**Product:** a 4U rackmount server chassis with a lockable front door, sold empty

**Who needs it and why**
- Integrators and small IT departments who build servers from standard PC parts, for racks too shallow for full-length cases.
- Front controls and drives must be closed to casual hands.

**Business**
- 3,000 a year, middle price: cost matters, but so does a sturdy feel.

**Must fit**
- EIA-310 19-inch rack, 4U (177.8 mm): panel 482.6 wide, slots 465.1 apart across and 101.6 in height.
- Our slide rails, which carry the weight: 9 mm each side in a 450 mm opening. M4 holes 66.5 and 88.5 above the underside, at 75.5, 167.5, 258, 351, 429 and 455 behind the ears' front face.

**Must take**
- Mainboards from Mini-ITX to SSI-EEB (305 x 330 mm), with processor coolers up to 115 mm.
- Seven PCIe cards, 111 to 118 mm high and up to 337 mm long. They stay seated when the case is moved.
- A PS2 supply (face 150 x 86 mm).
- Two 5.25-inch drives reached from the front; 3.5-inch and 2.5-inch drives.
- A second 120 mm front fan, added by the customer.

**Targets**
- At most 520 mm deep behind the rack posts; at most 50 mm in front of the ears with the door shut.
- Open door at most 200 mm into the aisle.
- At most 11 kg empty.
- Carries off 300 W at 15 K air rise with the fans supplied. Dust filter washable without opening the case.

**Loads**
- About 20 kg when filled, drawn forward by hand: 100 N on each side.
- Open or locked, the door stands 50 N at the middle of its free edge.

**Use**
- Runs continuously in server rooms.
- Power, reset, two USB-A, one USB-C, headphone and microphone at the front, behind the door.
- The mainboard can record that the case was opened.
- Metal that can be touched is earthed.

---

Positions are in mm: x from the centre plane, y back from the ears' front face, z up from the underside.

## What the brief fixes

1. **Envelope.** Rails of 9 mm each side in a 450 opening leave 432 for the case. I make the body 430 wide, and 430.6 over the cover. Height is 176 in a 177.8 space.
2. **Air.** 300 W at 15 K needs 300 / (1.2 × 1005 × 15) = 0.0166 m³/s, or 16.6 l/s.
3. **Door.** 50 N at the edge of an open door is the hardest load, because the hinge has little room to resist it.

## Sharing out 428 mm of width

4. **Supply and drives on edge.** The inside is 427.6 wide and the largest board takes 305, so about 122 remains beside it. A supply lying flat needs 150 and a flat 5.25-inch cage about 148, so either would hang over the board. On edge they take 86 and 90. The cage stands at the front right with the supply behind it.
5. **Front wall.** Two 120 mm fan seats stand side by side at the left. A 42-wide column of ports follows, then the two upright bays.
6. **Cooler height.** A crossbar over the cards stiffens the top and holds the cards down. Its edges end at z = 157 and the board's top is at 15.8, which leaves 141. About 8 for processor and socket leaves 133 for a cooler.

## A door that drops

7. **Direction.** A side-hung door would reach over 400 into the aisle. A door that lifts needs a stay and covers the unit above. Hinged at its bottom edge, it reaches 155 in front of the ears.
8. **Stop.** Straps halfway up the door would carry far less force, but they must fold into an 11-deep door beside the filter at every closing. I use a 4 mm pin on each hinge arm, 12 from the axis, which runs in an arc slot in the door jamb. The wall 25 behind the front limits that radius. Force per pin: 50 × 160.5 / (2 × 12) = 334 N.
9. **Jambs and arms in 2.5 mild steel S235.** The jamb's neck is 8.5 wide. Half the load acts 175 in front of it: 25 × 175 / (2.5 × 8.5² / 6) = 145 MPa, against a yield of 235. I estimate a local peak of about 190 MPa, still to be tested. Doublers 3 thick spread the arm's moment into the 1 mm door.
10. **Lock.** A bought quarter-turn wing lock turns a cam up behind a keeper under the top rail. They overlap by 5.5. The same keeper stops the closing door.
11. **Perforation and filter.** Hexagons 4.4 across flats on a 6 x 5.2 lattice open 54% of the main field, and smaller ones fill its ends. The foam filter is held inside the door by magnetic tape, so it peels off for washing with the case shut. The bay covers behind it have no foam: glued in there, it couldn't be washed with the case shut, and the door's filter already cleans that air.

## Pulling 20 kg forward

12. **Handles.** Each is an aluminium bar of 15 x 9 with 33 clear behind it. At 100 N in mid-span, 100 × 141 / 4 / 153 mm³ = 23 MPa.
13. **Ears, 2 thick.** The handle pulls 8.5 from the bend. Even if only two strips as tall as the handle's ends (9 each) worked, 850 / 12 mm³ = 71 MPa. The ear is symmetrical about its mid-height, so one part serves both sides.

## Getting in, and keeping cards seated

14. **Cover.** Screws alone would have to follow the whole edge. Instead six pins slide 10 into L-slots in the side rails, and four screws lock them. A switch under the cover tells the mainboard when it is lifted.
15. **Cards from above.** Seven holders snap into the seven crossbar windows over the slots. An arm slides down a 20-degree slope on to the card and a thumb screw clamps it. 27 of travel gives 27 × sin 20° = 9.2 of height, enough for the 7 asked. Four holders would leave three cards loose, so each slot has its own; at 19.6 wide they fit side by side on the slots' pitch of 20.32. None reaches a card under 160 long, which has only its bracket screw and connector to hold it. That stays open: the arms must bear further back, or the buyer must say how short his cards are.
16. **Far ends.** A retainer behind the first fan guides 337-long cards. It ends at x = -72, where the second fan seat begins, so it serves five slots.

## Making 3,000 a year

- **Shell, walls, cover, cage top and base, retainer, crossbar:** galvanised sheet, 1.2 thick (slot panel 1.0), turret-punched and folded. Press tools for sheets this large would be spread over too few sets. The process asks for inside radii of one thickness, slits beside flanges, and tapped collars instead of loose nuts.
- **Door and bay covers:** plain steel, 1 and 0.8 thick, cluster-punched, folded and coated.
- **Jambs, hinge arms, doublers, small brackets:** laser-cut. Pin holes and threads are drilled in a jig, because the hinge depends on them.
- **Ears and handles:** ears punched from plain steel and bent; handles bent from soft oval bar, aged, then drilled and tapped.
- **Slot covers:** 21,000 a year, enough for a progressive die.
- **Card holders, buttons, port carrier:** injection-moulded, with draft and no slides.
- **Filter:** foam cut on a steel-rule die.
- **Coating:** masked at the side rails, the jambs' washer seats, the jambs' and ears' countersinks and the tapped holes, to earth cover, door and ears.
- **Bought:** lock, 120 and 80 fans, intrusion switch, sockets, rivets, clinch nuts, standoffs, screws.

## Order of assembly

1. Weld the side rails into the body, coat it, and press in nuts and standoffs.
2. Rivet the slot panel to the rear wall, and that wall into the body.
3. Fit ports and front fan to the front wall and rivet it in.
4. Add rear fan, slot covers, intrusion switch, retainer and board standoffs.
5. Build the drive cage with its bay covers, lower it in and screw it down.
6. Fit the crossbar with its holders.
7. Fit lock, filter and hinge arms to the door. Screw on the left jamb, hang the door on its pin, then screw on the right jamb.
8. Screw on the ears with their handles, then slide the cover shut and screw it down.

## Check against the brief

| Target | Verdict |
|---|---|
| Rack, 4U, slide rails | Rack and 4U met, slide rails still to be checked: 176 high, 430.6 wide, 9.7 each side behind the ears' lugs, which end at y = 44. Beside the ears only 8 is free, so the rails must start behind them; to be checked on their drawing |
| 520 behind the posts | Met: 468, fan screw heads included |
| 50 in front of the ears | Met: 42 at the handles |
| Open door 200 | Met: 155 |
| 11 kg | Met by estimate: 9.9; to be weighed |
| Boards, supply, drives, second fan | Met in size, with the supply's cooling still to be tested, but not with all drives at once: a 3.5-inch drive takes the place of a 5.25-inch one. If the buyer wants it beside two of those, it needs a place of its own |
| Cooler 115 | Met: about 133 under the crossbar |
| Cards stay seated | Partly met: all seven held from above by friction, still to be tested, if at least 160 long; far ends of 337-long cards guided in five of seven slots; for the other two the retainer must be widened behind the second fan seat |
| 300 W at 15 K | To be tested: I estimate 19 to 25 l/s against 16.6, but without foam in the bay covers more air leaks back through them |
| Washable filter, front ports, opening recorded | Met |
| 100 N per handle | Met: 71 MPa in the ear, whose DC01 yields at 140 or more |
| 50 N on the open door | 145 MPa at the neck; local peak and stop pins to be tested |
| 50 N on the locked door | Keeper about 68 MPa; cam and the door sheet round the lock to be tested |
| Earthing | To be tested |
| Middle price | Not costed |

**Trade-offs I accept, and points still open**
- If the front fan stops, I estimate only 6 to 9 l/s through the door. At 300 W that means a rise of 28 to 41 K. Redundancy needs fans in the two empty seats; I have yet to ask the buyer whether to supply them.
- A supply with its fan in the lid faces the case side across 5.8. One that draws from its front suits better. Whether the first kind stays cool enough must be tested at full load before release; if it doesn't, the buyer has to agree to the second kind only.
- The handle bars reach x = 233 and the rack slots are centred at 232.5, so the rack screws need a driver held at a slight angle.
- The lock's knob hangs 10.6 below the level door. On a table it touches before the door is fully open.

design.py (build123d, millimetres) builds the pieces and their assembly, and ends with product, the parts list, where each made piece names the folder of its shop programs. Its other words: bodies: what moves as one, the first standing still; joins: how the copies of a body hold; joints: a tree, each at 0 in the pose drawn; after: joints that move first; holds_by: the pair that keeps a setting, or hand, or load; stops: copies that meet at the end of a range; cables: drawn only; order: each copy with the way it comes from, and how far; show: about six seconds of the product at work; stands: false if it is held, hung or bolted down; mounted: what a wall, door or bench holds; carries: the load of its use; yearly: how many are made in a year; spec: the ratings, loads, sizes and flows of such a product; tools: tool points with their payload. Part 1 of 2:

FILE: design.py
"""4U rackmount server chassis with a lockable drop door. y = 0 is the front of the ears."""
from math import cos, degrees, radians, sin, sqrt

from build123d import *
from build123d.topology import SkipClean


# Shell
W, H, D = 430, 176, 468
T = 1.2                                   # shell sheet; every inside radius is one thickness
XO, XI = W / 2, W / 2 - T                 # outer and inner face of a side
WALL = 25                                 # front face of the front wall
BACK = WALL + T                           # its rear face, where the body starts
REAR = D - T                              # inner face of the rear wall
SEAM = 162                                # lower edge of the cover
DECK = H - T                              # top of the ledges under the cover
LIP_LOW, LIP_HIGH = 8.5, 167.5            # edges of the front frame's lips
LEDGE, FRONT_LEDGE, TONGUE_X = 7.2, 10, 75
RELIEF = 2                                # slit beside a flange
COVER_GAP, SEAM_GAP, COVER_SLIDE = 0.3, 0.6, 10
COVER_Z, COVER_PIN_Y, COVER_PIN_D = 167.5, (100, 250, 400), 5
RAIL_LAP = (80, 434, 149)                 # where a side rail laps the body: from, to, lower edge
RAIL_HOLES = [(y, z) for y in (75.5, 167.5, 258, 351, 429, 455) for z in (66.5, 88.5)]      # M4, for slide rails
SPARE_HOLES = {1: [(411, 134), (407, 44)], -1: [(427, 133), (402, 110), (402, 75), (429, 49), (402, 48)]}
BOSS_D, BOSS_H = 9, 3
REAR_FLANGE, CARD_FLANGE = 18, 6          # narrower over the slots, so that a full-length card goes straight down

# Ears and handles: EIA-310, 19 inch, 4U
PANEL_W, RACK_X, RACK_Z = 482.6, 465.1, 101.6
EAR_T, EAR_R, EAR_SLOT, EAR_LEG, EAR_LUG = 2, 5, (10.3, 6.8), 26, 44
TAB_Z, TAB_W = (29, H - 29), 18           # tabs of the front wall and lugs of the ears
HANDLE_X, HANDLE_SPAN, HANDLE_OUT, HANDLE_R, HANDLE_BAR = 225.5, 141, 37.5, 15, (15, 9)
HANDLE_TAP = 9

# Door, hinges and lock
DOOR_T, DOOR_X, DOOR_Z, DOOR_DEEP, DOOR_SIDE = 1, 214.2, (12.5, 166), 11, 10
CELL, SMALL_CELL, PITCH, ROW = 4.4, 3.2, 6, 5.2           # hexagons across flats, and their lattice
DOOR_ROWS, SHIELD_X, SHIELD_ROW, FIELD_X, LARGE_X = 28, 57, 10, 207, 177
FILTER_T, FILTER_PLAY = 3, 2.5
MAGNET_W, MAGNET_T, MAGNET_L = 5, 1, (390, 95)      # magnetic tape round the filter
PIVOT, EYE_R = 5.5, 3.8                   # y and z of the hinge axis
JAMB_T, JAMB_Y, JAMB_W = 2.5, 10.6, 9.6
JAMB_Z = (46.5, 164.5)                    # the flange ends above the hinge arm
JAMB_X, JAMB_TAB = XO - JAMB_T, (47, 131)      # the front wall's tab for it
ARM_T, HINGE_PLAY, PIN_D, TENON_D = 2.5, 0.7, 4, 3      # a wave washer fills the play
ARM_X = JAMB_X - HINGE_PLAY               # the arm stands outboard of its foot, against the jamb that stops it
ARM_BACK, ARM_FOOT, ARM_SCREW_X, ARM_SCREW_Z = 23.3, (17, 44), 202, (21, 39)
DOUBLER_T, DOUBLER_X, DOUBLER_Z = 3, (197, 205, 211), (15, 46, 66)
FOOT_Y = DOOR_T + DOUBLER_T
STOP_R, STOP_SLOT, DOOR_SWING = 12, 5, 90      # the stop pin about the hinge axis
STOP = (PIVOT + STOP_R, PIVOT)
SECTOR, SECTOR_H = WALL - 0.4, 28         # rear and top edge of the jamb's hinge plate
LOCK_Z, LOCK_D, LOCK_FLATS, LOCK_SQUARE = 141, 19, 16, 7  # 19 mm cam lock hole with two flats
KEEPER_W, KEEPER_H = 102, 13.5
CAM_Y, CAM_T, CAM_L = DOOR_DEEP + T + 0.8, 2.5, 27

# Fans: 120 with holes 105 apart, 80 with holes 71.5 apart
FRONT_FANS, FRONT_FAN_Z, FRONT_HOLES = (-132, -12), 87, 105
REAR_FANS, REAR_FAN_Z, REAR_HOLES = (80, 0), 124.5, 71.5
FAN_T = 25
GRILLE_CELL, GRILLE_PITCH, REAR_CELL = 7.3, 7.5, 4.7

# Mainboard: ATX holes and port window, PCIe slots, PS2 supply
PANEL = 453                               # inner face of the recessed slot panel
PANEL_T = 1                               # its sheet, thin enough for the slot screws' collars to clear the bend
POST_H, POST_FLATS = 10, 5.5              # screw-in standoffs
DATUM_X, DATUM_Y, BOARD_Z = -188, PANEL - 12.27, T + BOSS_H + POST_H
BOARD_HOLES = [(DATUM_X + x, DATUM_Y - (22.86 if x > 200 and y == 0 else y))
               for x in (0, 124.46, 281.94) for y in (0, 154.94, 227.33, 312.42)]      # the fourth row is for 330 boards
BOSSES = BOARD_HOLES + [(DATUM_X + x, DATUM_Y - y) for x, y in ((78.74, 0), (58.42, 154.94), (78.74, 154.94))]      # and microATX holes B, R, S
PORT_W, PORT_H = 158.75, 44.45
PORT_X, PORT_Z = DATUM_X + 131.98, BOARD_Z - 2.24
CARD_Z = BOARD_Z + 1.57 + 3.4             # a card's fingers, on the floor of their PCIe connector
SLOT_PITCH, SHELF, CARD_L = 20.32, CARD_Z + 104.86, 337
CARD_X = [DATUM_X + 4.1 + k * SLOT_PITCH for k in range(15)]
SLOT_X = [x - 7.2 for x in CARD_X[:7]]
BRACKET_W, BRACKET_L, BRACKET_T, BRACKET_SCREW = 18.42, 120, 0.8, (9.2, 5.08)      # PCIe bracket and its screw
RECESS_X, RECESS_Z = (-206, -43, 113), (9, 65, SHELF - T)
ROOF_GAP = 15                             # the slot panel's middle cheek takes this much of its roof
SUPPLY_X, SUPPLY_Z = 122, T + BOSS_H      # corner of the 86 x 150 face
SUPPLY_HOLES = [(SUPPLY_X + x, SUPPLY_Z + z) for x, z in ((6, 6), (6, 144), (70, 144), (80, 30))]

# Drive cage: two 5.25-inch bays (146 x 41.3) on edge
CAGE_X, CAGE_Y, CAGE_Z = (117, 207), (BACK + 0.4, 191), (10, 162.4)
BAY_W, BAY_T, BAY_FRONT = 43, 0.8, WALL - 1
BAY_SIDE, BAY_PLAY = 5.5, 0.3
BAY_X = [sum(CAGE_X) / 2 + s * (BAY_W + 0.4) / 2 for s in (-1, 1)]
BAY_PADS = [(x - 4.75, y) for x in BAY_X for y in (76.5, 76.5 + 79.2)]
PAD, PAD_H = (16, 20), 1.7
CAGE_TABS, CAGE_LUGS = (56, 125), (80, 182)
SSD_HOLES, SSD_Y, SSD_Z, SSD_OUT = (76.6, 61.72), 135.5, 79, 20      # 2.5-inch drive, SFF-8201
DISK_Y, DISK_Z = 78, 155                  # front upper hole of a 3.5-inch drive; its lower row lies above the cage's standoffs
DRIVE_HOLES = ([(DISK_Y + dy, DISK_Z - dz) for dy in (0, 31.75, 76.2) for dz in (0, 95.25)]       # 3.5-inch drive, SFF-8301
               + [(y, z - dz) for y in (88, 88 + SSD_HOLES[0]) for z in (149.5, 79) for dz in (0, SSD_HOLES[1])])

# Crossbar, card holders and retainer
BAR_X, BAR_Y, BAR_Z, BAR_SCREW_Y = 206, (322, 404), 166, (333, 385)
WINDOW_W, WINDOW_Y = 16, (343, 389)
HOLDER_Y, HOLDER_Z, SLOPE, HOLDER_TRAVEL = 354, 158, 20, 27   # for cards of 110 to 119
SEAT_WEB, HOLDER_ARM, HOLDER_WEB = 2, (12.4, 6.5, -39, 34), 2.5
SEAT_LEDGES, SEAT_BARBS, WEB_END = ((1, 18), (28.5, 33)), ((-7, -2), (21, 26)), 12      # along the slope
THUMB_H = 13
GUIDE_Z, GUIDE_L, GUIDE_W, GUIDE_H, GUIDE_SLOT = 100, 50, 3.5, 9, 2.3
RETAINER_X, RETAINER_Y, RETAINER_H = -72, PANEL - CARD_L - GUIDE_H / 2, 143

# Front ports: x from their column, z from the floor; depths from the underside of their board
PORTS_X, PORT_POST = 93.5, 14
POWER_Z, RESET_Z, CARRIER_SCREW_Z, LAMP_X = 142.5, 112, 96.5, -15.5
JACK_Z, USB_Z, USB_C_Z = (73, 58.5), (44.5, 32.3), 20
POWER_D, BEZEL_D, RESET_D, LAMP_D, JACK_D, BUTTON_TRAVEL = 16, 26, 14, 7, 6, 0.3
ROUND_PORTS = [(0, RESET_Z, RESET_D), (LAMP_X, RESET_Z, LAMP_D), *[(0, z, JACK_D) for z in JACK_Z]]
PCB_T, PCB_X, PCB_Z, PCB_R = 1.6, (-23, 19), (9, 158), 3
PORTS_Y = BACK + PORT_POST + PCB_T
PCB_POSTS, POST_HOLE = [(12.5, 26), (-16.5, 49), (12.5, 124), (-16.5, 150)], 3.7      # steel posts take the push of a plug and earth the board
PCB_HOLES = [(12.5, 66), (-16.5, 100)]    # for the carrier
SHELL_PIN_X, SHELL_PIN_D = 6.57, 1.6      # USB type A socket
PANEL_LEAD, AUDIO_LEAD = (-14, 128), (-13, sum(JACK_Z) / 2)      # where the leads are soldered in
USB_LEADS, USB_C_LEADS = [(0, z + 5.5) for z in USB_Z], [(0, USB_C_Z + dz) for dz in (6.5, -6.5)]
FACE, CARRIER_WALL = PORTS_Y - WALL, 1.8
WALL_PLAY, CARRIER_PLAY = 0.6, 0.45       # room on each side of buttons, lamp and jacks
BUTTON_TOP, BUTTON_H, BUTTON_RIM = FACE - PCB_T + 1.2, 6, 1.4      # rim
STEM_D, STEM_TOP = 3.5, 9.5               # tact switch 6 x 6 x 9.5
SWITCH_Y, SWITCH_Z = 290, 166             # intrusion switch
PLUNGER, PLUNGER_D, OVERTRAVEL = (T - XI + 9.5, SWITCH_Y, DECK), 3.2, 1

# Plugs for the mainboard lie on the floor until it is fitted: x, y of the end where the lead enters
PANEL_PLUG, AUDIO_PLUG, USB_C_PLUG, USB_PLUG, SWITCH_PLUG = (-152, 320), (-170, 425), (66, 400), (-140, 425), (-165, 320)
FAN_PLUGS, PLUG_L, PLUG_H = [(-25, 345), (20, 380)], 14, 6
CLIP, CLIP_ROOM, CLIP_WALL = (50, 100), (26, 4.2), 1.5      # relieves the port board of its six leads

SIDES = (1, -1)
UP, DOWN, AHEAD, BEHIND, LEFT, RIGHT = (0, 0, 1), (0, 0, -1), (0, -1, 0), (0, 1, 0), (-1, 0, 0), (1, 0, 0)
ABOVE, BELOW = (Align.CENTER, Align.CENTER, Align.MIN), (Align.CENTER, Align.CENTER, Align.MAX)


def seats(points, way):
    """Places on a face, with z pointing out of it."""
    return [Plane(origin=p, z_dir=way).location for p in points]


def side_seats(points, x=XO, sides=SIDES):
    return [at for s in sides for at in seats([(s * x, y, z) for y, z in points], (s, 0, 0))]


def square(x, z, span):
    return [(x + a * span / 2, z + b * span / 2) for a in SIDES for b in SIDES]


# Fasteners, each at the face under its head
FRONT_RIVETS = side_seats([(68, z) for z in TAB_Z])
SILL_RIVETS = seats([(x, WALL, 20) for x in (-165, -62, 60)], AHEAD)
REAR_RIVETS = side_seats([(450, 148), (444, 31)], sides=[1]) + side_seats([(457, 141), (458, 23)], sides=[-1])
HEEL_RIVETS = seats([(x, 460.5, 0) for x in range(-190, 100, 70)], DOWN)      # through floor, rear wall and slot panel
PANEL_RIVETS = seats([(x, D, SHELF + 7.5) for x in (-195, -128, -61)] + [(x, D, RECESS_Z[1] + 8.5) for x in (8, 97)], BEHIND)
JAMB_SCREWS = {s: side_seats([(19.7, z) for z in (56, 122)], sides=[s]) for s in SIDES}
CAGE_TOP_RIVETS = seats([(CAGE_X[1], y, CAGE_Z[1] + 5.6) for y in (55, 175)], RIGHT)
CAGE_TAB_RIVETS = seats([(CAGE_X[0] - 7, y, CAGE_Z[0]) for y in CAGE_TABS], DOWN)
SSD_BRACKETS = [Pos(CAGE_X[0], SSD_Y, SSD_Z) * Rot(a, 0, 0) for a in (0, 180)]
SSD_RIVETS = seats([(T, y, 46) for y in (-25, 25)], RIGHT)
BRACKET_RIVETS = [bracket * at for bracket in SSD_BRACKETS for at in SSD_RIVETS]
SWITCH_SCREWS = side_seats([(SWITCH_Y + y, SWITCH_Z) for y in (-11, 11)], XI, [-1])
COVER_SCREWS = side_seats([(64, COVER_Z), (422, COVER_Z)], XO + COVER_GAP)
COVER_PINS = side_seats([(y, COVER_Z) for y in COVER_PIN_Y], XI + COVER_GAP)
CAGE_SCREWS = side_seats([(y, z) for y in (74, 158) for z in (52, 114)], sides=[1])
LUG_SCREWS = seats([(CAGE_X[0] - 7, y, CAGE_Z[0] + T) for y in CAGE_LUGS], UP)
BAY_SCREWS = seats([(x, 35, CAGE_Z[1]) for x in (-12, 12)], UP)
BAY_FOOT_SCREW = seats([(0, 40, CAGE_Z[0])], DOWN)
RETAINER_SCREWS = side_seats([(RETAINER_Y - 13, z) for z in (77, 110)], sides=[-1]) + seats([(x, RETAINER_Y - 10, 0) for x in (-190, -95)], DOWN)
BAR_SCREWS = {s: seats([(s * (BAR_X - 4.5), y, BAR_Z) for y in BAR_SCREW_Y], UP) for s in SIDES}
SLOT_SCREWS = seats([(x + BRACKET_SCREW[0], PANEL + BRACKET_SCREW[1], SHELF + BRACKET_T) for x in SLOT_X], UP)
ARM_SCREWS = {s: seats([(s * ARM_SCREW_X, FOOT_Y + ARM_T, z) for z in ARM_SCREW_Z], BEHIND) for s in SIDES}
PIVOT_PINS = {s: side_seats([(PIVOT, PIVOT)], sides=[s]) for s in SIDES}
STOP_PINS = {s: seats([(s * (ARM_X - ARM_T), *STOP)], (-s, 0, 0)) for s in SIDES}
EARS = [Pos(0, 0, H / 2) * Rot(0, a, 0) for a in (0, 180)]
EAR_SCREWS = seats([(XO + EAR_T, 36, z - H / 2) for z in TAB_Z], RIGHT)
HANDLE_SCREWS = seats([(HANDLE_X, EAR_T, s * HANDLE_SPAN / 2) for s in SIDES], BEHIND)
FRONT_FAN_SCREWS = seats([(x, WALL, z) for x, z in square(FRONT_FANS[0], FRONT_FAN_Z, FRONT_HOLES)], AHEAD)
REAR_FAN_SCREWS = seats([(x, D, z) for x, z in square(REAR_FANS[0], REAR_FAN_Z, REAR_HOLES)], BEHIND)
CARRIER_SCREW = seats([(PORTS_X, WALL, CARRIER_SCREW_Z)], AHEAD)
PORT_SCREWS = seats([(PORTS_X + x, PORTS_Y, z) for x, z in PCB_POSTS], BEHIND)

# Countersinks: diameter, hole, cone
SINK_RIVET, SINK_TENON, SINK_M3, SINK_M4 = (6, 3.3, 120), (4.5, TENON_D + 0.1, 90), (5.5, 3.8, 90), (7.5, 4.6, 90)
COLLAR_H = {3: 1, 4: 1.3}
CLINCH_D, STANDOFF_D, EAR_STANDOFF_D = 4.2, 5.4, 7.1      # holes for self-clinching nuts M3 and standoffs M3 and M4
RIVET_HOLE = 3.4                          # on the blind side


def across(axis, at):
    """The sketch plane across an axis: (y, z) for x, (x, z) for y, (x, y) for z."""
    return {"x": Plane.YZ.offset(at), "y": Plane.XZ.offset(-at), "z": Plane.XY.offset(at)}[axis]


def through(sketch, axis, length, mode=Mode.ADD):
    extrude(sketch.sketch, length, dir=[int(axis == a) for a in "xyz"], mode=mode)


def fold(axis, start, end, path, t=T):
    """Sheet bent at right angles along a path; the metal lies left of the path (right, if t is negative)."""
    points = [Vector(p) for p in path]
    left = [Vector(UP).cross(b - a).normalized() * t / 2 for a, b in zip(points, points[1:])]
    shifts = [left[0], *[a + b for a, b in zip(left, left[1:])], left[-1]]
    with BuildSketch(across(axis, start)) as section:
        with BuildLine():
            FilletPolyline([p + shift for p, shift in zip(points, shifts)], radius=1.5 * abs(t))
        trace(line_width=abs(t))
    through(section, axis, end - start)


def block(xs, ys, zs, mode=Mode.ADD):
    with Locations(tuple(sum(pair) / 2 for pair in (xs, ys, zs))):
        Box(*[abs(b - a) for a, b in (xs, ys, zs)], mode=mode)


def notch(xs, ys, zs):
    block(xs, ys, zs, Mode.SUBTRACT)


def about(middle, width):
    return middle - width / 2, middle + width / 2


def holes(places, d, below=0, t=T):
    """Holes through a sheet whose face lies so far below the places."""
    with Locations(*[at * Pos(0, 0, -below) for at in places]):
        Cylinder(d / 2, t, align=BELOW, mode=Mode.SUBTRACT)


def countersinks(places, size, t=T):
    d, hole, cone = size
    with Locations(*places):
        CounterSinkHole(hole / 2, d / 2, t, cone)


def collars(places, thread, below=0, t=T):
    """Extruded and tapped holes."""
    with Locations(*[at * Pos(0, 0, -below - t) for at in places]):
        Cylinder((thread + t) / 2, COLLAR_H[thread], align=BELOW)
    holes(places, thread, below, t + COLLAR_H[thread])


def emboss(places, top, h, t=T):
    """A flat top raised on walls of 45 degrees; top is (d,) or (length, width)."""
    with BuildPart(mode=Mode.PRIVATE) as punch:
        with BuildSketch():
            RectangleRounded(top[0] + 2 * h, top[1] + 2 * h, h + 0.5) if len(top) == 2 else Circle(top[0] / 2 + h)
        extrude(amount=h, taper=45)
    raise_form(places, punch.part, t)


def bridges(places, length, width, h, t=T):
    """Strips that are cut along both sides and raised on ramps of 45 degrees."""
    with BuildPart(mode=Mode.PRIVATE) as punch:
        with BuildSketch(Plane.XZ):
            Trapezoid(length, h, 45, align=(Align.CENTER, Align.MIN))
        extrude(amount=width / 2, both=True)
    raise_form(places, punch.part, t)


def raise_form(places, punch, t):
    with Locations(*places):
        add(punch)
    with Locations(*[at * Pos(0, 0, -t) for at in places]):
        add(punch, mode=Mode.SUBTRACT)


def hexagons(centres, flats, turn=30):
    corners = [Vector(flats / sqrt(3), 0).rotate(Axis.Z, turn + 60 * k) for k in range(6)]
    return [[Vector(c) + corner for corner in corners] for c in centres]


def perforate(piece, y, t, cells, seams=()):
    """Vent holes through the upright plate whose face is at y. A large field is laid in bands between the heights in seams."""
    plane, heights = across("y", y), [-2 * H, *seams, 2 * H]
    plate = piece.faces().filter_by(Plane.XZ).filter_by_position(Axis.Y, y - 0.01, y + 0.01).sort_by(SortBy.AREA)[-1]
    vents, bands = [(cell[0], Wire.make_polygon([plane.from_local_coords(p) for p in cell])) for cell in cells], []
    for low, high in zip(heights, heights[1:]):
        for band in (plate & plane * Pos(0, (low + high) / 2) * Face.make_rect(2 * W, high - low)).faces():
            box = band.bounding_box()
            bands.append(Face(band.outer_wire(), band.inner_wires() + [wire for at, wire in vents if low < at.Y < high and box.min.X < at.X < box.max.X]))
    extrude(plate, t, dir=BEHIND, mode=Mode.SUBTRACT)
    with SkipClean():
        extrude(bands, t, dir=BEHIND, clean=False)


def lattice(x, z, columns, rows):
    """Staggered centres about (x, z); the middle row has a hole on the axis."""
    return [(x + c * PITCH / 2, z + r * ROW) for r in rows for c in columns if (c + r) % 2 == 0]


def make_body():
    with BuildPart() as body:
        fold("y", BACK, D, [(-XO, SEAM - SEAM_GAP), (-XO, 0), (XO, 0), (XO, SEAM - SEAM_GAP)])
        sill = (-175, 68)
        notch((sill[0] - RELIEF, sill[1] + RELIEF), (BACK, BACK + 4), (0, T))
        fold("x", *sill, [(BACK, 25.5), (BACK, 0), (BACK + 6, 0)])
        emboss(seats([(x, y, T) for x, y in BOSSES], UP), (BOSS_D,), BOSS_H)
        emboss([Pos(SUPPLY_X + x, 390, T) * Rot(0, 0, 90) for x in (18, 68)], (100, 6), BOSS_H)
        holes(seats([(x, y, T + BOSS_H) for x, y in BOSSES], UP), CLINCH_D)
        holes(LUG_SCREWS, STANDOFF_D, CAGE_Z[0])
        collars(side_seats(RAIL_HOLES), 4)
        holes([at for s in SIDES for at in side_seats(SPARE_HOLES[s], sides=[s])], 4)
        holes([ear * at for ear in EARS for at in EAR_SCREWS], 5, EAR_T)
        holes(SILL_RIVETS, RIVET_HOLE, T)
        countersinks(FRONT_RIVETS + REAR_RIVETS + HEEL_RIVETS, SINK_RIVET)
        countersinks(CAGE_SCREWS + RETAINER_SCREWS, SINK_M3)
    return body.part


def make_side_rail(s):
    """Spot-welded inside the top of a side: it seats the cover, takes its pins and screws, and carries the crossbar."""
    x, ends, slot = s * XI, (BACK + 0.6, REAR - 0.2), COVER_PIN_D + 1.2
    with BuildPart() as rail:
        fold("y", *ends, [(x, RAIL_LAP[2]), (x, DECK), (x - s * LEDGE, DECK)], s * T)
        for ys in ((ends[0], RAIL_LAP[0]), (RAIL_LAP[1], ends[1])):
            notch(about(x, 4), ys, (RAIL_LAP[2], SEAM - 3))
        for y in BAR_SCREW_Y:
            notch(about(x, 20), about(y, 12 + 2 * RELIEF), (BAR_Z - 5.2, DECK))
            fold("y", *about(y, 12), [(x, BAR_Z - 7), (x, BAR_Z - T), (x - s * 18, BAR_Z - T)], s * T)
        for y in COVER_PIN_Y:      # an L-slot: the pin drops in behind and slides forward
            notch(about(x, 20), about(y + COVER_SLIDE, COVER_PIN_D + 2), (COVER_Z - slot / 2, DECK))
            notch(about(x, 4), (y - slot / 2, y + COVER_SLIDE), about(COVER_Z, slot))
        collars([at for at in COVER_SCREWS if at.position.X * s > 0], 3, T + COVER_GAP)
        collars(BAR_SCREWS[s], 3, T)
        if s < 0:
            countersinks(SWITCH_SCREWS, SINK_M3)
    return rail.part


def make_cover():
    x = XO + COVER_GAP
    with BuildPart() as cover:
        fold("y", BACK + SEAM_GAP, D, [(x, SEAM), (x, H), (-x, H), (-x, SEAM)])
        countersinks(COVER_SCREWS, SINK_M3)
    return cover.part

def grille_cells():
    """The honeycomb before both front fan seats: two fields with cut corners that share their middle column."""
    rise = GRILLE_PITCH / sqrt(3)
    cells = {(x + c * GRILLE_PITCH, FRONT_FAN_Z + r * rise) for x in FRONT_FANS for c in range(-7, 8) for r in range(-12, 13)
             if (c + r) % 2 == 0 and abs(r) <= 16 - abs(c)}
    return sorted(cells) + [(sum(FRONT_FANS) / 2, FRONT_FAN_Z + r * rise) for r in range(-8, 9, 2)]

def make_front_wall():
    """Wall, top rail and bottom rail in one channel."""
    x = XO - 0.2
    with BuildPart() as wall:
        fold("x", -x, x, [(0, LIP_LOW), (0, 0), (BACK, 0), (BACK, H), (0, H), (0, LIP_HIGH)])
        for s in SIDES:
            notch((s * (ARM_X - 0.4), s * XO), (0, BACK), (0, LIP_LOW))      # room for the jamb's hinge plate
            notch((s * (JAMB_X - 3.4), s * XO), (WALL, BACK), (JAMB_TAB[0] - RELIEF, JAMB_TAB[1] + RELIEF))
            fold("z", *JAMB_TAB, [(s * JAMB_X, JAMB_Y + 2 * JAMB_T), (s * JAMB_X, BACK), (s * (JAMB_X - 5), BACK)], s * T)
            collars(JAMB_SCREWS[s], 3, JAMB_T)
            for z in TAB_Z:
                notch((s * (XI - 3.4), s * XO), (WALL, BACK), about(z, TAB_W + 2 * RELIEF))
                fold("z", *about(z, TAB_W), [(s * (XI - 5), WALL), (s * XI, WALL), (s * XI, 75)], s * T)
        holes(FRONT_RIVETS, RIVET_HOLE, T)
        holes([ear * at for ear in EARS for at in EAR_SCREWS], EAR_STANDOFF_D, EAR_T + T)
        countersinks(SILL_RIVETS, SINK_RIVET)
        countersinks(CARRIER_SCREW, SINK_M3)
        emboss([Pos(0, WALL, 11.5) * Rot(90, 0, 0)], (KEEPER_W - 3, 2), 1.5)
        with BuildSketch(across("y", WALL)) as openings:
            with Locations((sum(CAGE_X) / 2, sum(CAGE_Z) / 2)):
                Rectangle(2 * BAY_W + 2, CAGE_Z[1] - CAGE_Z[0] - 1)
            for x, z, d in ((0, POWER_Z, BEZEL_D), *ROUND_PORTS):
                with Locations((PORTS_X + x, z)):
                    Circle(d / 2 + WALL_PLAY)
            with Locations(*[(PORTS_X, z) for z in (*USB_Z, USB_C_Z)]):
                Rectangle(14, 7)
            for middle, length in ((FRONT_FANS[0] - FRONT_HOLES / 2, 14), (sum(FRONT_FANS) / 2, 28), (FRONT_FANS[1] + FRONT_HOLES / 2, 14)):
                with Locations(*[(middle, FRONT_FAN_Z + s * FRONT_HOLES / 2) for s in SIDES]):
                    SlotOverall(length, 5.2)
        through(openings, "y", T, Mode.SUBTRACT)
        perforate(wall, WALL, T, hexagons(grille_cells(), GRILLE_CELL, 0))
    return wall.part


def make_keeper():
    """Spot-welded under the top rail: the door shuts on its front, the cam turns in behind it."""
    with BuildPart() as keeper:
        fold("x", *about(0, KEEPER_W), [(WALL - 1.6, DECK), (DOOR_DEEP, DECK), (DOOR_DEEP, H - KEEPER_H)])
    return keeper.part


def make_front_ledge():
    """Spot-welded behind the front wall. Its tongue carries the cover's front edge while that is slid back."""
    y, tongue = BACK + FRONT_LEDGE, COVER_SLIDE - 2
    with BuildPart() as ledge:
        fold("x", -204, 204, [(y, DECK), (BACK, DECK), (BACK, CAGE_Z[1] + 0.6)])
        with BuildSketch(across("z", DECK - T)) as outline:
            with Locations((0, y + tongue / 2)):
                Trapezoid(2 * (TONGUE_X + tongue), tongue, 45)
        through(outline, "z", T)
    return ledge.part


def make_rear_wall():
    left, step, right = RECESS_X
    low, mid, high = RECESS_Z
    x = XI - 0.2
    cells = [(a, b) for fan in REAR_FANS for a, b in lattice(fan, REAR_FAN_Z, range(-12, 13), range(-6, 7))
             if abs(a - fan) / PITCH + abs(b - REAR_FAN_Z) / ROW / 2 < 6.1]
    vents = lattice(-128, 140, range(-25, 26), range(6))
    with BuildPart() as wall:
        block((-x, x), (REAR, D), (4.6, DECK - 3.4))
        fold("x", -205.5, 205.5, [(D, DECK - 5), (D, DECK), (D - REAR_FLANGE, DECK)])
        notch((left, step), (D - REAR_FLANGE, D - CARD_FLANGE), (DECK - T, DECK))
        fold("x", -209, 209, [(PANEL + 2, T), (D, T), (D, 6)])
        for s in SIDES:
            for zs in ((15, 42), (132, 157)):
                notch((s * (XI - 3.4), s * XI), (REAR, D), (zs[0] - RELIEF, zs[1] + RELIEF))
                fold("z", *zs, [(s * XI, 437), (s * XI, D), (s * (XI - 5), D)], s * T)
        holes(REAR_RIVETS + HEEL_RIVETS, RIVET_HOLE, T)
        countersinks(PANEL_RIVETS, SINK_RIVET)
        holes(seats([(a, D, b) for a, b in SUPPLY_HOLES], BEHIND), 4)      # 6-32, PS2 supply
        holes(seats([(a, D, b) for a, b in ((170, 158), (126, 158), (204, 158), (122, 134), (123, 24))], BEHIND), 3.3)
        with BuildSketch(across("y", REAR)) as openings:
            Polygon((left, low), (right, low), (right, mid), (step, mid), (step, high), (left, high), align=None)
            with Locations((SUPPLY_X + 44, SUPPLY_Z + 75)):
                RectangleRounded(74, 126, 4)
            with Locations((SUPPLY_HOLES[3][0] + 1.5, SUPPLY_HOLES[3][1])):
                RectangleRounded(13, 10, 4, mode=Mode.SUBTRACT)
            with Locations(*[at for fan in REAR_FANS for at in square(fan, REAR_FAN_Z, REAR_HOLES)]):
                SlotOverall(7, 5.2)
        through(openings, "y", T, Mode.SUBTRACT)
        notch((step, step + ROOF_GAP), (REAR, D), (mid, mid + 3.4))
        fold("x", step, step + ROOF_GAP - RELIEF, [(PANEL + T + 0.2, mid), (D, mid), (D, mid + 5)])      # closes the roof of the recess
        perforate(wall, D, -T, hexagons(cells, REAR_CELL) + hexagons(vents, CELL))
    return wall.part


def make_slot_panel():
    """The recessed panel with the ATX port window and seven card slots."""
    t, (left, step, right) = PANEL_T, RECESS_X
    low, mid, high, back = 5.8, RECESS_Z[1], SHELF - t, PANEL + t
    with BuildPart() as panel:
        block((left + 2.2, right - 2.2), (PANEL, back), (low, mid - 2.2))
        block((left + 2.2, step - 2.2), (PANEL, back), (low, high - 2.2))
        fold("x", left + 2.2, step - 2.2, [(back, high - 4), (back, high), (REAR, high), (REAR, SHELF + 12.5)], t)
        fold("x", step + ROOF_GAP, right - 2.2, [(back, mid - 4), (back, mid), (REAR, mid), (REAR, mid + 14)], t)
        fold("z", low, high - 2.2, [(left + 4, back), (left, back), (left, REAR - 0.2)], t)
        fold("z", low, mid - 2.2, [(right, REAR - 0.2), (right, back), (right - 4, back)], t)
        fold("z", mid + 1.4, high - 2.2, [(step, REAR - 0.2), (step, back), (step - 4, back)], t)
        fold("x", left + 2.2, right - 2.2, [(PANEL, low + 1), (PANEL, 2 * T), (REAR - T, 2 * T)], t)
        holes(PANEL_RIVETS, RIVET_HOLE, T, t)
        holes(HEEL_RIVETS, RIVET_HOLE, 2 * T, t)
        collars(SLOT_SCREWS, 3, BRACKET_T, t)
        bridges([Pos(x, PANEL, 10.5) * Rot(90, 0, 0) for x in SLOT_X], 17, 3, t + 1.4, t)      # pockets for the brackets' tongues
        emboss([Pos(x + SLOT_PITCH / 2, back, SHELF - 56.5) * Rot(-90, 0, 0) * Rot(0, 0, 90) for x in SLOT_X[:-1]], (80, 1.5), 0.7, t)
        notch((PORT_X, PORT_X + PORT_W), (PANEL, back), (PORT_Z, PORT_Z + PORT_H))
        for x in SLOT_X:
            notch(about(x, 13), (PANEL, back), (SHELF - 104, SHELF - 9))
    return panel.part


def make_slot_cover():
    """PCIe bracket, 120 x 18.42; the origin is where its back meets the shelf."""
    t, w, tip = BRACKET_T, BRACKET_W / 2, BRACKET_T - BRACKET_L
    outline = [(-5.1, tip), (5.1, tip), (5.1, tip + 7.3), (w, tip + 11.4), (w, -7), (w + 4, -3), (-w + 4, -3), (-w, -7), (-w, tip + 11.4), (-5.1, tip + 7.3)]
    with BuildPart() as cover:
        fold("x", -w + 4, w + 4, [(0, -3), (0, 0), (10.6, 0)], t)
        holes([Pos(*BRACKET_SCREW, t)], 4, t=t)
        with BuildSketch(across("y", -t)) as plate:
            Polygon(*outline, align=None)
        through(plate, "y", t)
        perforate(cover, -t, t, hexagons([(2.4 * (-1) ** k, -15 - 2.8 * k) for k in range(31)], 4.2, 0))
    return cover.part


def make_ear():
    """Drawn as the right one, about half height; turned over it is the left one."""
    x = XO + EAR_T
    with BuildPart() as ear:
        fold("z", -H / 2, H / 2, [(XO, EAR_LUG), (XO, 0), (PANEL_W / 2, 0)], EAR_T)
        fillet(ear.edges().filter_by(Axis.Y).group_by(Axis.X)[-1], EAR_R)
        lug = H / 2 - TAB_Z[0]
        for zs in ((-H / 2, -lug - TAB_W / 2), about(0, 2 * lug - TAB_W), (lug + TAB_W / 2, H / 2)):
            notch((XO, x), (EAR_LEG, EAR_LUG), zs)
        fillet(ear.edges().filter_by(Axis.X).group_by(Axis.Y)[-1], EAR_R)
        with BuildSketch(across("y", 0)) as slots:
            with Locations(*[(RACK_X / 2, s * RACK_Z / 2) for s in SIDES]):
                SlotOverall(*EAR_SLOT)
        through(slots, "y", EAR_T, Mode.SUBTRACT)
        countersinks(EAR_SCREWS + HANDLE_SCREWS, SINK_M4, EAR_T)
    return ear.part


def make_jamb(s):
    """The closed end of the front frame, screwed to the wall. It carries the door's pivot; the slot's end stops the open door."""
    t, (low, high) = JAMB_T, JAMB_Z
    front, neck, top = T + 1.4, JAMB_Y + 2 * t + 0.5, DECK - 0.3
    with BuildPart() as jamb:
        fold("z", low, high, [(s * (XO - JAMB_W), JAMB_Y), (s * XO, JAMB_Y), (s * XO, SECTOR)], s * t)
        with BuildSketch(across("x", s * XO)) as plate:
            Polygon((0, 0), (SECTOR, 0), (SECTOR, top - 1), (SECTOR - 1, top), (front, top), (front, high + RELIEF),
                    (neck, high + RELIEF), (neck, low - RELIEF), (JAMB_Y, SECTOR_H), (0, SECTOR_H), align=None)
            with BuildLine(mode=Mode.PRIVATE) as swing:
                CenterArc((PIVOT, PIVOT), STOP_R, 0, DOOR_SWING - degrees((STOP_SLOT - PIN_D) / 2 / STOP_R))
            SlotArc(swing.wire(), STOP_SLOT, mode=Mode.SUBTRACT)
        through(plate, "x", -s * t)
        countersinks(JAMB_SCREWS[s], SINK_M3, t)
        countersinks(PIVOT_PINS[s], SINK_TENON, t)
    return jamb.part


def make_handle():
    z = HANDLE_SPAN / 2
    with BuildPart() as handle:
        with BuildLine(Plane.YZ):
            FilletPolyline((0, z), (-HANDLE_OUT, z), (-HANDLE_OUT, -z), (0, -z), radius=HANDLE_R)
        with BuildSketch(Plane.XZ):
            with Locations((0, z)):
                SlotOverall(*HANDLE_BAR)
        sweep()
        ends = seats([(0, 0, s * z) for s in SIDES], BEHIND)
        holes(ends, 3.3, t=HANDLE_TAP + 3)
        countersinks(ends, (4.6, 4, 90), HANDLE_TAP)
    return handle.part


def door_cells():
    """Large and small hexagons round the blank shield; the field's lower corners are cut off."""
    large, small = [], []
    for row in range(DOOR_ROWS):
        up = DOOR_ROWS - 1 - row
        inner = min(SHIELD_X, SHIELD_X - 9 * (row - SHIELD_ROW))
        outer = min(FIELD_X, FIELD_X - 27 + 3 * up)
        for x in range(-FIELD_X + row % 2 * PITCH // 2, FIELD_X + 1, PITCH):
            if inner <= abs(x) <= outer:
                (large if abs(x) <= min(LARGE_X, 138 + 9 * up) else small).append((x, sum(DOOR_Z) / 2 + (up - row) * ROW / 2))
    return large, small


def make_door():
    t, (low, high) = DOOR_T, DOOR_Z
    x = DOOR_X - 2 * t - 1
    large, small = door_cells()
    with BuildPart() as door:
        fold("x", -x, x, [(DOOR_DEEP, high), (0, high), (0, low), (DOOR_DEEP, low)], t)
        fold("z", SECTOR_H + RELIEF, high - 2 * t - 1, [(-DOOR_X, DOOR_SIDE), (-DOOR_X, 0), (DOOR_X, 0), (DOOR_X, DOOR_SIDE)], t)      # above the jambs' hinge plates
        with BuildSketch(across("y", 0)) as lock_hole:
            with Locations((0, LOCK_Z)):
                Circle(LOCK_D / 2 + 0.1)
                Rectangle(LOCK_FLATS + 0.2, 30, mode=Mode.INTERSECT)
        through(lock_hole, "y", t, Mode.SUBTRACT)
        perforate(door, 0, t, hexagons(large, CELL) + hexagons(small, SMALL_CELL), [(low + high) / 2 + 2 * ROW * k for k in range(-6, 7)])
    return door.part


def doubler_outline():
    (inner, tip, outer), (low, knee, high) = DOUBLER_X, DOUBLER_Z
    return [(inner, low), (outer, low), (outer, high), (tip, high), (inner, knee)]


def make_doubler():
    """Spot-welded in a lower corner of the door: it takes the hinge arm's screws and leads their moment into the side flange."""
    with BuildPart() as doubler:
        with BuildSketch(Plane.XZ):
            Polygon(*doubler_outline(), align=None)
            with Locations(*[(ARM_SCREW_X, z) for z in ARM_SCREW_Z]):
                Circle(1.5, mode=Mode.SUBTRACT)
        extrude(amount=DOUBLER_T / 2, both=True)
    return doubler.part


def make_door_filter():
    """Its magnetic rim holds it in the door; it peels off over the cam to be washed."""
    with BuildPart() as foam:
        with BuildSketch(across("y", DOOR_T + MAGNET_T)) as outline:
            with Locations((0, sum(DOOR_Z) / 2)):
                Rectangle(2 * (DOOR_X - FILTER_PLAY), DOOR_Z[1] - DOOR_Z[0] - 2 * FILTER_PLAY)
            for s in SIDES:
                corner = Polygon(*[(s * x, z) for x, z in doubler_outline()][::s], align=None, mode=Mode.PRIVATE)
                add(offset(corner, 1.5, kind=Kind.INTERSECTION, mode=Mode.PRIVATE), mode=Mode.SUBTRACT)
            with Locations((0, LOCK_Z)):
                Circle(15, mode=Mode.SUBTRACT)
        through(outline, "y", FILTER_T)
    return foam.part


def make_hinge_arm(s):
    """A gooseneck round the door's lower edge and the bottom lip; its heel carries the stop pin."""
    front, back, (low, high) = DOOR_DEEP + 1, ARM_BACK, ARM_FOOT
    with BuildPart() as arm:
        with BuildSketch(across("x", s * ARM_X)) as outline:
            with BuildLine():
                Polyline((PIVOT, PIVOT + EYE_R), (LIP_LOW + 0.7, PIVOT + EYE_R), (front, DOOR_Z[0] - 0.7), (front, high))
                FilletPolyline((front, high), (front + 5, high), (back, low), (back, PIVOT - EYE_R), (PIVOT, PIVOT - EYE_R), radius=3)
                CenterArc((PIVOT, PIVOT), EYE_R, 90, 180)
            make_face()
            with Locations((PIVOT, PIVOT)):
                Circle(PIN_D / 2 + 0.1, mode=Mode.SUBTRACT)
        through(outline, "x", -s * ARM_T)
        fold("z", low, high, [(s * ARM_X, front), (s * ARM_X, FOOT_Y), (s * DOUBLER_X[0], FOOT_Y)], -s * ARM_T)
        holes(ARM_SCREWS[s], 3.8, t=ARM_T)
        countersinks(STOP_PINS[s], SINK_TENON, ARM_T)
    return arm.part


def make_cam():
    with BuildPart() as cam:
        with BuildSketch():
            Circle(8)
            with Locations((0, (CAM_L - 6) / 2)):
                SlotCenterToCenter(CAM_L - 6, 12, rotation=90)
            Rectangle(LOCK_SQUARE + 0.2, LOCK_SQUARE + 0.2, mode=Mode.SUBTRACT)
        extrude(amount=-CAM_T)
    return cam.part


def drive_holes(x):
    holes(seats([(x, y, z) for y, z in DRIVE_HOLES], RIGHT), 3.7)


def drive_pads(z, way):
    """Pads with a slot for the M3 side holes of a 5.25-inch drive, 10 and 21.8 above its base."""
    emboss([Plane((x, y, z), x_dir=BEHIND, z_dir=way).location for x, y in BAY_PADS], PAD, PAD_H)
    with BuildSketch(across("z", z - 5)) as slots:
        with Locations(*BAY_PADS):
            SlotCenterToCenter(11.8, 3.4)
    through(slots, "z", 10, Mode.SUBTRACT)


def make_cage_top():
    """Left wall and top of the drive cage."""
    (left, right), (low, high) = CAGE_X, CAGE_Z
    with BuildPart() as cage:
        fold("y", *CAGE_Y, [(right - 2 * T, DECK - 1.8), (right - 2 * T, high), (left, high), (left, low + T + 0.3)])
        notch((right - 4.6, right), (CAGE_Y[0], 44), (high - T, DECK))
        for y in CAGE_TABS:
            notch((left, left + T), about(y, 14 + 2 * RELIEF), (low, low + 4.6))
            fold("y", *about(y, 14), [(left + T, low + 6), (left + T, low + T), (left - 13, low + T)], -T)
        drive_holes(left + T)
        drive_pads(high - T, DOWN)
        holes(CAGE_TOP_RIVETS + CAGE_TAB_RIVETS, RIVET_HOLE, T)
        holes([Pos(x, 0, 0) * at for x in BAY_X for at in BAY_SCREWS], 4)
        countersinks(BRACKET_RIVETS, SINK_RIVET)
    return cage.part


def make_cage_base():
    """Right wall and floor of the drive cage, with two lugs for the floor and two for the left wall."""
    (left, right), low = CAGE_X, CAGE_Z[0]
    with BuildPart() as cage:
        fold("y", *CAGE_Y, [(left, low), (right, low), (right, DECK - 1.8)])
        notch((right - T, right), (CAGE_Y[0], 44), (CAGE_Z[1], DECK))
        for y in CAGE_LUGS + CAGE_TABS:
            block((left - 13, left), about(y, 14), (low, low + T))
        drive_holes(right)
        drive_pads(low + T, UP)
        holes(LUG_SCREWS, 3.8)
        holes([Pos(x, 0, 0) * at for x in BAY_X for at in BAY_FOOT_SCREW], 4)
        holes(CAGE_SCREWS, STANDOFF_D, XO - right)
        countersinks(CAGE_TOP_RIVETS + CAGE_TAB_RIVETS, SINK_RIVET)
    return cage.part

def make_drive_bracket():
    """One of a pair that carries a 2.5-inch drive outside the cage; the origin is the drive's middle, on the wall."""
    y, z = SSD_HOLES[0] / 2, SSD_HOLES[1] / 2
    with BuildPart() as bracket:
        fold("y", -y - 4.5, y + 4.5, [(-SSD_OUT + T, z - 4.5), (-SSD_OUT + T, z + 6.5), (0, z + 6.5), (0, 51)])
        notch((-SSD_OUT, -SSD_OUT + 3.4), about(0, 2 * y - 9), (z - 5, z + 9))
        holes(SSD_RIVETS, RIVET_HOLE, T)
        holes(seats([(-SSD_OUT, s * y, z) for s in SIDES], LEFT), 3.5)
    return bracket.part


def make_bay_cover():
    low, high = CAGE_Z[0] + T + BAY_PLAY, CAGE_Z[1] - T
    x, back, corner = BAY_W / 2, BAY_FRONT + BAY_SIDE, 2 * BAY_T + 0.5
    cells = lattice(PITCH / 4, (low + high) / 2, range(-6, 6), range(-13, 14))
    with BuildPart() as cover:
        fold("x", corner - x, x - corner, [(41, high), (BAY_FRONT, high), (BAY_FRONT, low), (48, low)], BAY_T)
        fold("z", low + corner, high - corner, [(-x, back), (-x, BAY_FRONT), (x, BAY_FRONT), (x, back)], BAY_T)
        collars(BAY_SCREWS, 3, T, BAY_T)
        collars(BAY_FOOT_SCREW, 3, T + BAY_PLAY, BAY_T)
        perforate(cover, BAY_FRONT, BAY_T, hexagons(cells, CELL))
    return cover.part


def make_retainer():
    """The straight slots between its bridges take the ends of full-length cards."""
    y, xs = RETAINER_Y, (-XI + 3.4, RETAINER_X - 3.4)
    pads = [x + SLOT_PITCH / 2 for x in CARD_X[:5]] + [CARD_X[0] - SLOT_PITCH / 2]
    with BuildPart() as retainer:
        fold("x", *xs, [(y - 18, T), (y, T), (y, RETAINER_H), (y - 22, RETAINER_H)])
        fold("z", T + 3.4, RETAINER_H - 3.4, [(RETAINER_X, y - 14), (RETAINER_X, y), (-XI, y), (-XI, y - 22)])
        collars(RETAINER_SCREWS, 3, T)
        bridges([Pos(x + s * (SLOT_PITCH - GUIDE_SLOT - GUIDE_W) / 2, y, GUIDE_Z) * Rot(-90, 0, 0) * Rot(0, 0, 90) for x in pads for s in SIDES],
                GUIDE_L, GUIDE_W, GUIDE_H)
        with BuildSketch(across("y", y - T)) as windows:
            with Locations(*[(x, GUIDE_Z) for x in pads]):
                RectangleRounded(8, 26, 2)
            with Locations(*[(-93 - 24.5 * k, 49) for k in range(5)]):
                RectangleRounded(18, 44, 2)
            with Locations(*[(x, 132) for x in CARD_X[:6]]):
                RegularPolygon(4.5, 3, rotation=30)
        through(windows, "y", T, Mode.SUBTRACT)
    return retainer.part


def make_crossbar():
    with BuildPart() as bar:
        fold("x", -BAR_X, BAR_X, [(BAR_Y[1], BAR_Z - 9), (BAR_Y[1], BAR_Z), (BAR_Y[0], BAR_Z), (BAR_Y[0], BAR_Z - 9)])
        holes(BAR_SCREWS[1] + BAR_SCREWS[-1], 4)
        holes([Pos(0, 7, 0) * at for s in SIDES for at in BAR_SCREWS[s]], 3)
        with BuildSketch(across("z", BAR_Z - T)) as windows:
            with Locations(*[(x, sum(WINDOW_Y) / 2) for x in CARD_X]):
                Rectangle(WINDOW_W, WINDOW_Y[1] - WINDOW_Y[0])
            with Locations((147, sum(WINDOW_Y) / 2)):
                RectangleRounded(46, 46, 4)
        through(windows, "z", T, Mode.SUBTRACT)
    return bar.part


def round_edges(piece, z, r):
    fillet(piece.edges().filter_by_position(Axis.Z, z - 0.01, z + 0.01), r)


def seat_level(z):
    """A level plane of the chassis, seen from a holder's sloping frame."""
    return Plane.XY.rotated((-SLOPE, 0, 0)).offset(z - HOLDER_Z)


def seat_height(z, y):
    return (z - HOLDER_Z - y * sin(radians(SLOPE))) / cos(radians(SLOPE))


def make_holder_seat():
    """Snaps into a window of the crossbar. y runs up the slope; the arm slides on z = 0."""
    half = WINDOW_W / 2
    with BuildPart() as seat:
        with BuildSketch(Plane.XY.offset(13)):
            with Locations((0, 13.7)):
                Rectangle(WINDOW_W - 0.2, 42.2)
        extrude(amount=-18.5, taper=0.6)
        for z, amount in ((SEAT_WEB, 12), (0, -6)):
            with BuildSketch(Plane.XY.offset(z)):
                Rectangle(HOLDER_ARM[0] + 0.4, 90)
            extrude(amount=amount, taper=-0.6, mode=Mode.SUBTRACT)
        notch(about(0, HOLDER_ARM[0] + 0.4), (WEB_END, 45), (0, SEAT_WEB))
        split(bisect_by=seat_level(BAR_Z + 1.5), keep=Keep.BOTTOM)
        for s in SIDES:
            with BuildSketch(across("x", s * (half - 1))) as ledges:
                for a, b in SEAT_LEDGES:
                    Polygon(*[(y, seat_height(z, y)) for y, z in ((a, BAR_Z), (b, BAR_Z), (b, BAR_Z + 1.5), (a, BAR_Z + 1.5))], align=None)
            through(ledges, "x", s * 2.8)
            for a, b in SEAT_BARBS:      # on free stretches of the cheeks; the arm between them then keeps them out
                top, z = (seat_height(level, a) for level in (BAR_Z + 1.5, BAR_Z - T - 0.1))
                with BuildSketch(across("y", a)) as barb:
                    Polygon(*[(s * (half + x), h) for x, h in ((-0.6, top), (-0.1, top), (-0.1, z), (0.45, z), (0.45, z - 0.4), (-0.6, z - 3))][::s], align=None)
                extrude(barb.sketch, (b - a) / cos(radians(SLOPE)), dir=seat_level(0).y_dir)
        holes([Pos(0, 0, SEAT_WEB)], 4.4, t=SEAT_WEB)
    return seat.part


def make_holder_arm():
    """A channel that keeps the nut from turning; its lower end bears on the card's edge."""
    width, depth, foot, tail = HOLDER_ARM
    with BuildPart() as arm:
        with BuildSketch(Plane.XY.offset(-depth)):
            with Locations((0, (foot + tail) / 2)):
                RectangleRounded(width, tail - foot, 3)
        extrude(amount=depth, taper=1)
        fillet(arm.edges().group_by(Axis.Z)[-1], 0.8)
        with BuildSketch(Plane.XY.offset(-depth)):
            with Locations((0, (foot + tail) / 2)):
                RectangleRounded(7.5, tail - foot - 4.9, 1)
        extrude(amount=depth - HOLDER_WEB, taper=1, mode=Mode.SUBTRACT)
        round_edges(arm, -HOLDER_WEB, 0.3)
        with BuildSketch():
            with Locations((0, HOLDER_TRAVEL / 2)):
                SlotCenterToCenter(HOLDER_TRAVEL - 0.3, 4.3, rotation=90)
        extrude(amount=-HOLDER_WEB, mode=Mode.SUBTRACT)
    return arm.part


def make_port_carrier():
    """A tray between the front wall and the port board; its ring is the power button's bezel, which the power lamp lights from behind."""
    top, wall = FACE - T, CARRIER_WALL
    floor, bore = top - wall, POWER_D / 2 + CARRIER_PLAY
    with BuildPart() as carrier:
        with BuildSketch(Plane.XY.offset(PCB_T)) as rim:
            with Locations((sum(PCB_X) / 2, sum(PCB_Z) / 2)):
                RectangleRounded(PCB_X[1] - PCB_X[0], PCB_Z[1] - PCB_Z[0], PCB_R)
        extrude(amount=top - PCB_T, taper=1)
        extrude(offset(rim.sketch, -wall, mode=Mode.PRIVATE), floor - PCB_T, taper=1, mode=Mode.SUBTRACT)
        with Locations(*[(x, z, PCB_T) for x, z in PCB_HOLES]):
            Cone(2.9, 3.1, floor - PCB_T, align=ABOVE)
        with Locations((0, CARRIER_SCREW_Z, top - 9)):
            Cone(2.9, 3.1, 9 - wall, align=ABOVE)
        round_edges(carrier, floor, 0.5)
        with Locations(*[(x, z, PCB_T) for x, z in PCB_HOLES]):
            Cone(1.28, 1.2, floor - PCB_T, align=ABOVE, mode=Mode.SUBTRACT)
        with Locations((0, CARRIER_SCREW_Z, top - 9)):
            Cone(1.28, 1.2, 9, align=ABOVE, mode=Mode.SUBTRACT)
        with Locations((0, CARRIER_SCREW_Z, top)):
            Cone(1.2, 1.8, 0.7, align=BELOW, mode=Mode.SUBTRACT)
        with Locations((0, POWER_Z, top)):
            Cone(BEZEL_D / 2, BEZEL_D / 2 - 0.1, 2.6, align=ABOVE)
        with Locations((0, POWER_Z, floor)):
            Cone(bore, bore + 0.1, wall + 1, align=ABOVE, mode=Mode.SUBTRACT)
        with Locations((0, POWER_Z, top + 1)):
            Cone(bore + 0.1, BEZEL_D / 2 - 1.2, 1.6, align=ABOVE, mode=Mode.SUBTRACT)
        with BuildSketch(Plane.XY.offset(floor)):
            for x, z, d in ROUND_PORTS + [(x, z, 6) for x, z in PCB_POSTS]:
                with Locations((x, z)):
                    Circle(d / 2 + CARRIER_PLAY)
            with Locations(*[(0, z) for z in USB_Z]):
                RectangleRounded(14, 6.6, 0.5)
            with Locations((0, USB_C_Z)):
                SlotOverall(9.8, 4)
        extrude(amount=wall, mode=Mode.SUBTRACT)
    return carrier.part


def make_button(d):
    """A cup that sits on the stem of its switch, with a rim that the carrier keeps captive; z = 0 is the top of the board."""
    top, wall = BUTTON_TOP, 1.4
    with BuildPart() as button:
        with Locations((0, 0, top - BUTTON_H)):
            Cone(d / 2, d / 2 - 0.1, BUTTON_H, align=ABOVE)
        fillet(button.edges().sort_by(Axis.Z)[-1], 0.8)
        with Locations((0, 0, top - BUTTON_H)):
            Cylinder(d / 2 + BUTTON_RIM, BUTTON_RIM, align=ABOVE)
            Cone(d / 2 - wall, d / 2 - wall - 0.1, BUTTON_H - wall, align=ABOVE, mode=Mode.SUBTRACT)
        with Locations((0, 0, STEM_TOP - 2.8)):
            Cone(2.8, 2.95, top - wall - STEM_TOP + 2.8, align=ABOVE)
        round_edges(button, top - wall, 0.5)
        with Locations((0, 0, STEM_TOP - 2.8)):
            Cylinder(STEM_D / 2 + 0.1, 2.8, align=ABOVE, mode=Mode.SUBTRACT)
        with Locations((0, 0, STEM_TOP)):
            Cone(1.35, 1.25, top - wall - STEM_TOP, align=ABOVE, mode=Mode.SUBTRACT)
    return button.part


def make_port_board():
    with BuildPart() as board:
        with BuildSketch():
            with Locations((sum(PCB_X) / 2, sum(PCB_Z) / 2)):
                RectangleRounded(PCB_X[1] - PCB_X[0], PCB_Z[1] - PCB_Z[0], PCB_R)
            with Locations(*PCB_HOLES):
                Circle(3.2 / 2, mode=Mode.SUBTRACT)
            with Locations(*PCB_POSTS):
                Circle(POST_HOLE / 2, mode=Mode.SUBTRACT)
            with Locations(*[(s * SHELL_PIN_X, z) for s in SIDES for z in USB_Z]):
                Circle(SHELL_PIN_D / 2, mode=Mode.SUBTRACT)
        extrude(amount=PCB_T)
    return board.part


# Bought parts, to their outside sizes
def turned(*profile):
    """A solid of revolution from (radius, z) points."""
    with BuildSketch(Plane.XZ) as half:
        Polygon(*profile, align=None)
    revolve(half.sketch, Axis.Z)


def cross_recess(z, size):
    for turn in (0, 90):
        with BuildSketch(Plane.XZ.rotated((0, 0, turn))) as blade:
            Polygon((-size / 2, z), (-size / 6, z - size / 2), (size / 6, z - size / 2), (size / 2, z), align=None)
        extrude(blade.sketch, size / 9, both=True, mode=Mode.SUBTRACT)


def make_flat_screw(d, length, sink):
    head, hole = sink[0] / 2, sink[1] / 2
    with BuildPart() as screw:
        turned((0, 0), (0, -length), (d / 2 - 0.3, -length), (d / 2, 0.3 - length), (d / 2, hole - head), (hole, hole - head), (head, 0))
        cross_recess(0, d - 0.2)
    return screw.part


def make_pan_screw(d, length, head, height):
    with BuildPart() as screw:
        turned((0, height), (0, -length), (d / 2 - 0.3, -length), (d / 2, 0.3 - length), (d / 2, 0), (head / 2, 0), (head / 2, height))
        fillet(screw.edges().filter_by(GeomType.CIRCLE).sort_by(Axis.Z)[-1], 0.6 * height)
        cross_recess(height, 0.55 * head)
    return screw.part


def make_thumb_screw():
    with BuildPart() as screw:
        turned((0, THUMB_H), (0, -10), (1.7, -10), (2, -9.7), (2, 0), (4.5, 0), (4.5, THUMB_H - 0.7), (3.8, THUMB_H))
        with PolarLocations(4.7, 20):
            Cylinder(0.45, THUMB_H, align=ABOVE, mode=Mode.SUBTRACT)
        cross_recess(THUMB_H, 4.5)
    return screw.part


def make_rivet(grip):
    with BuildPart() as rivet:
        turned((0.8, 0), (0.8, -grip - 1.8), (1.8, -grip - 1.8), (2.3, -grip - 0.8), (2.3, -grip), (1.6, -grip), (1.6, -1.4 / sqrt(3)), (3, 0))
    return rivet.part


def make_shoulder_rivet(grip, length):
    """A pin whose tenon is upset flush into a countersink at z = 0."""
    head, tenon, r, tip = SINK_TENON[0] / 2, TENON_D / 2, PIN_D / 2, -grip - length
    with BuildPart() as pin:
        turned((0, 0), (0, tip), (r - 0.2, tip), (r, tip + 0.2), (r, -grip), (tenon, -grip), (tenon, tenon - head), (head, 0))
    return pin.part


def make_board_post():
    with BuildPart() as post:
        with BuildSketch():
            RegularPolygon(POST_FLATS / 2, 6, major_radius=False)
        extrude(amount=POST_H)
        Cylinder(1.5, 4, align=BELOW)
        holes([Pos(0, 0, POST_H)], 3, t=7)
    return post.part


def make_clinch_nut():
    with BuildPart() as nut:
        turned((1.5, -0.9), (CLINCH_D / 2, -0.9), (CLINCH_D / 2, 0), (3.15, 0), (3.15, 1.5), (1.5, 1.5))
    return nut.part


def make_wave_washer():
    with BuildPart() as washer:
        turned((2.15, 0), (4.5, 0), (4.5, 0.5), (2.15, 0.5))
    return washer.part
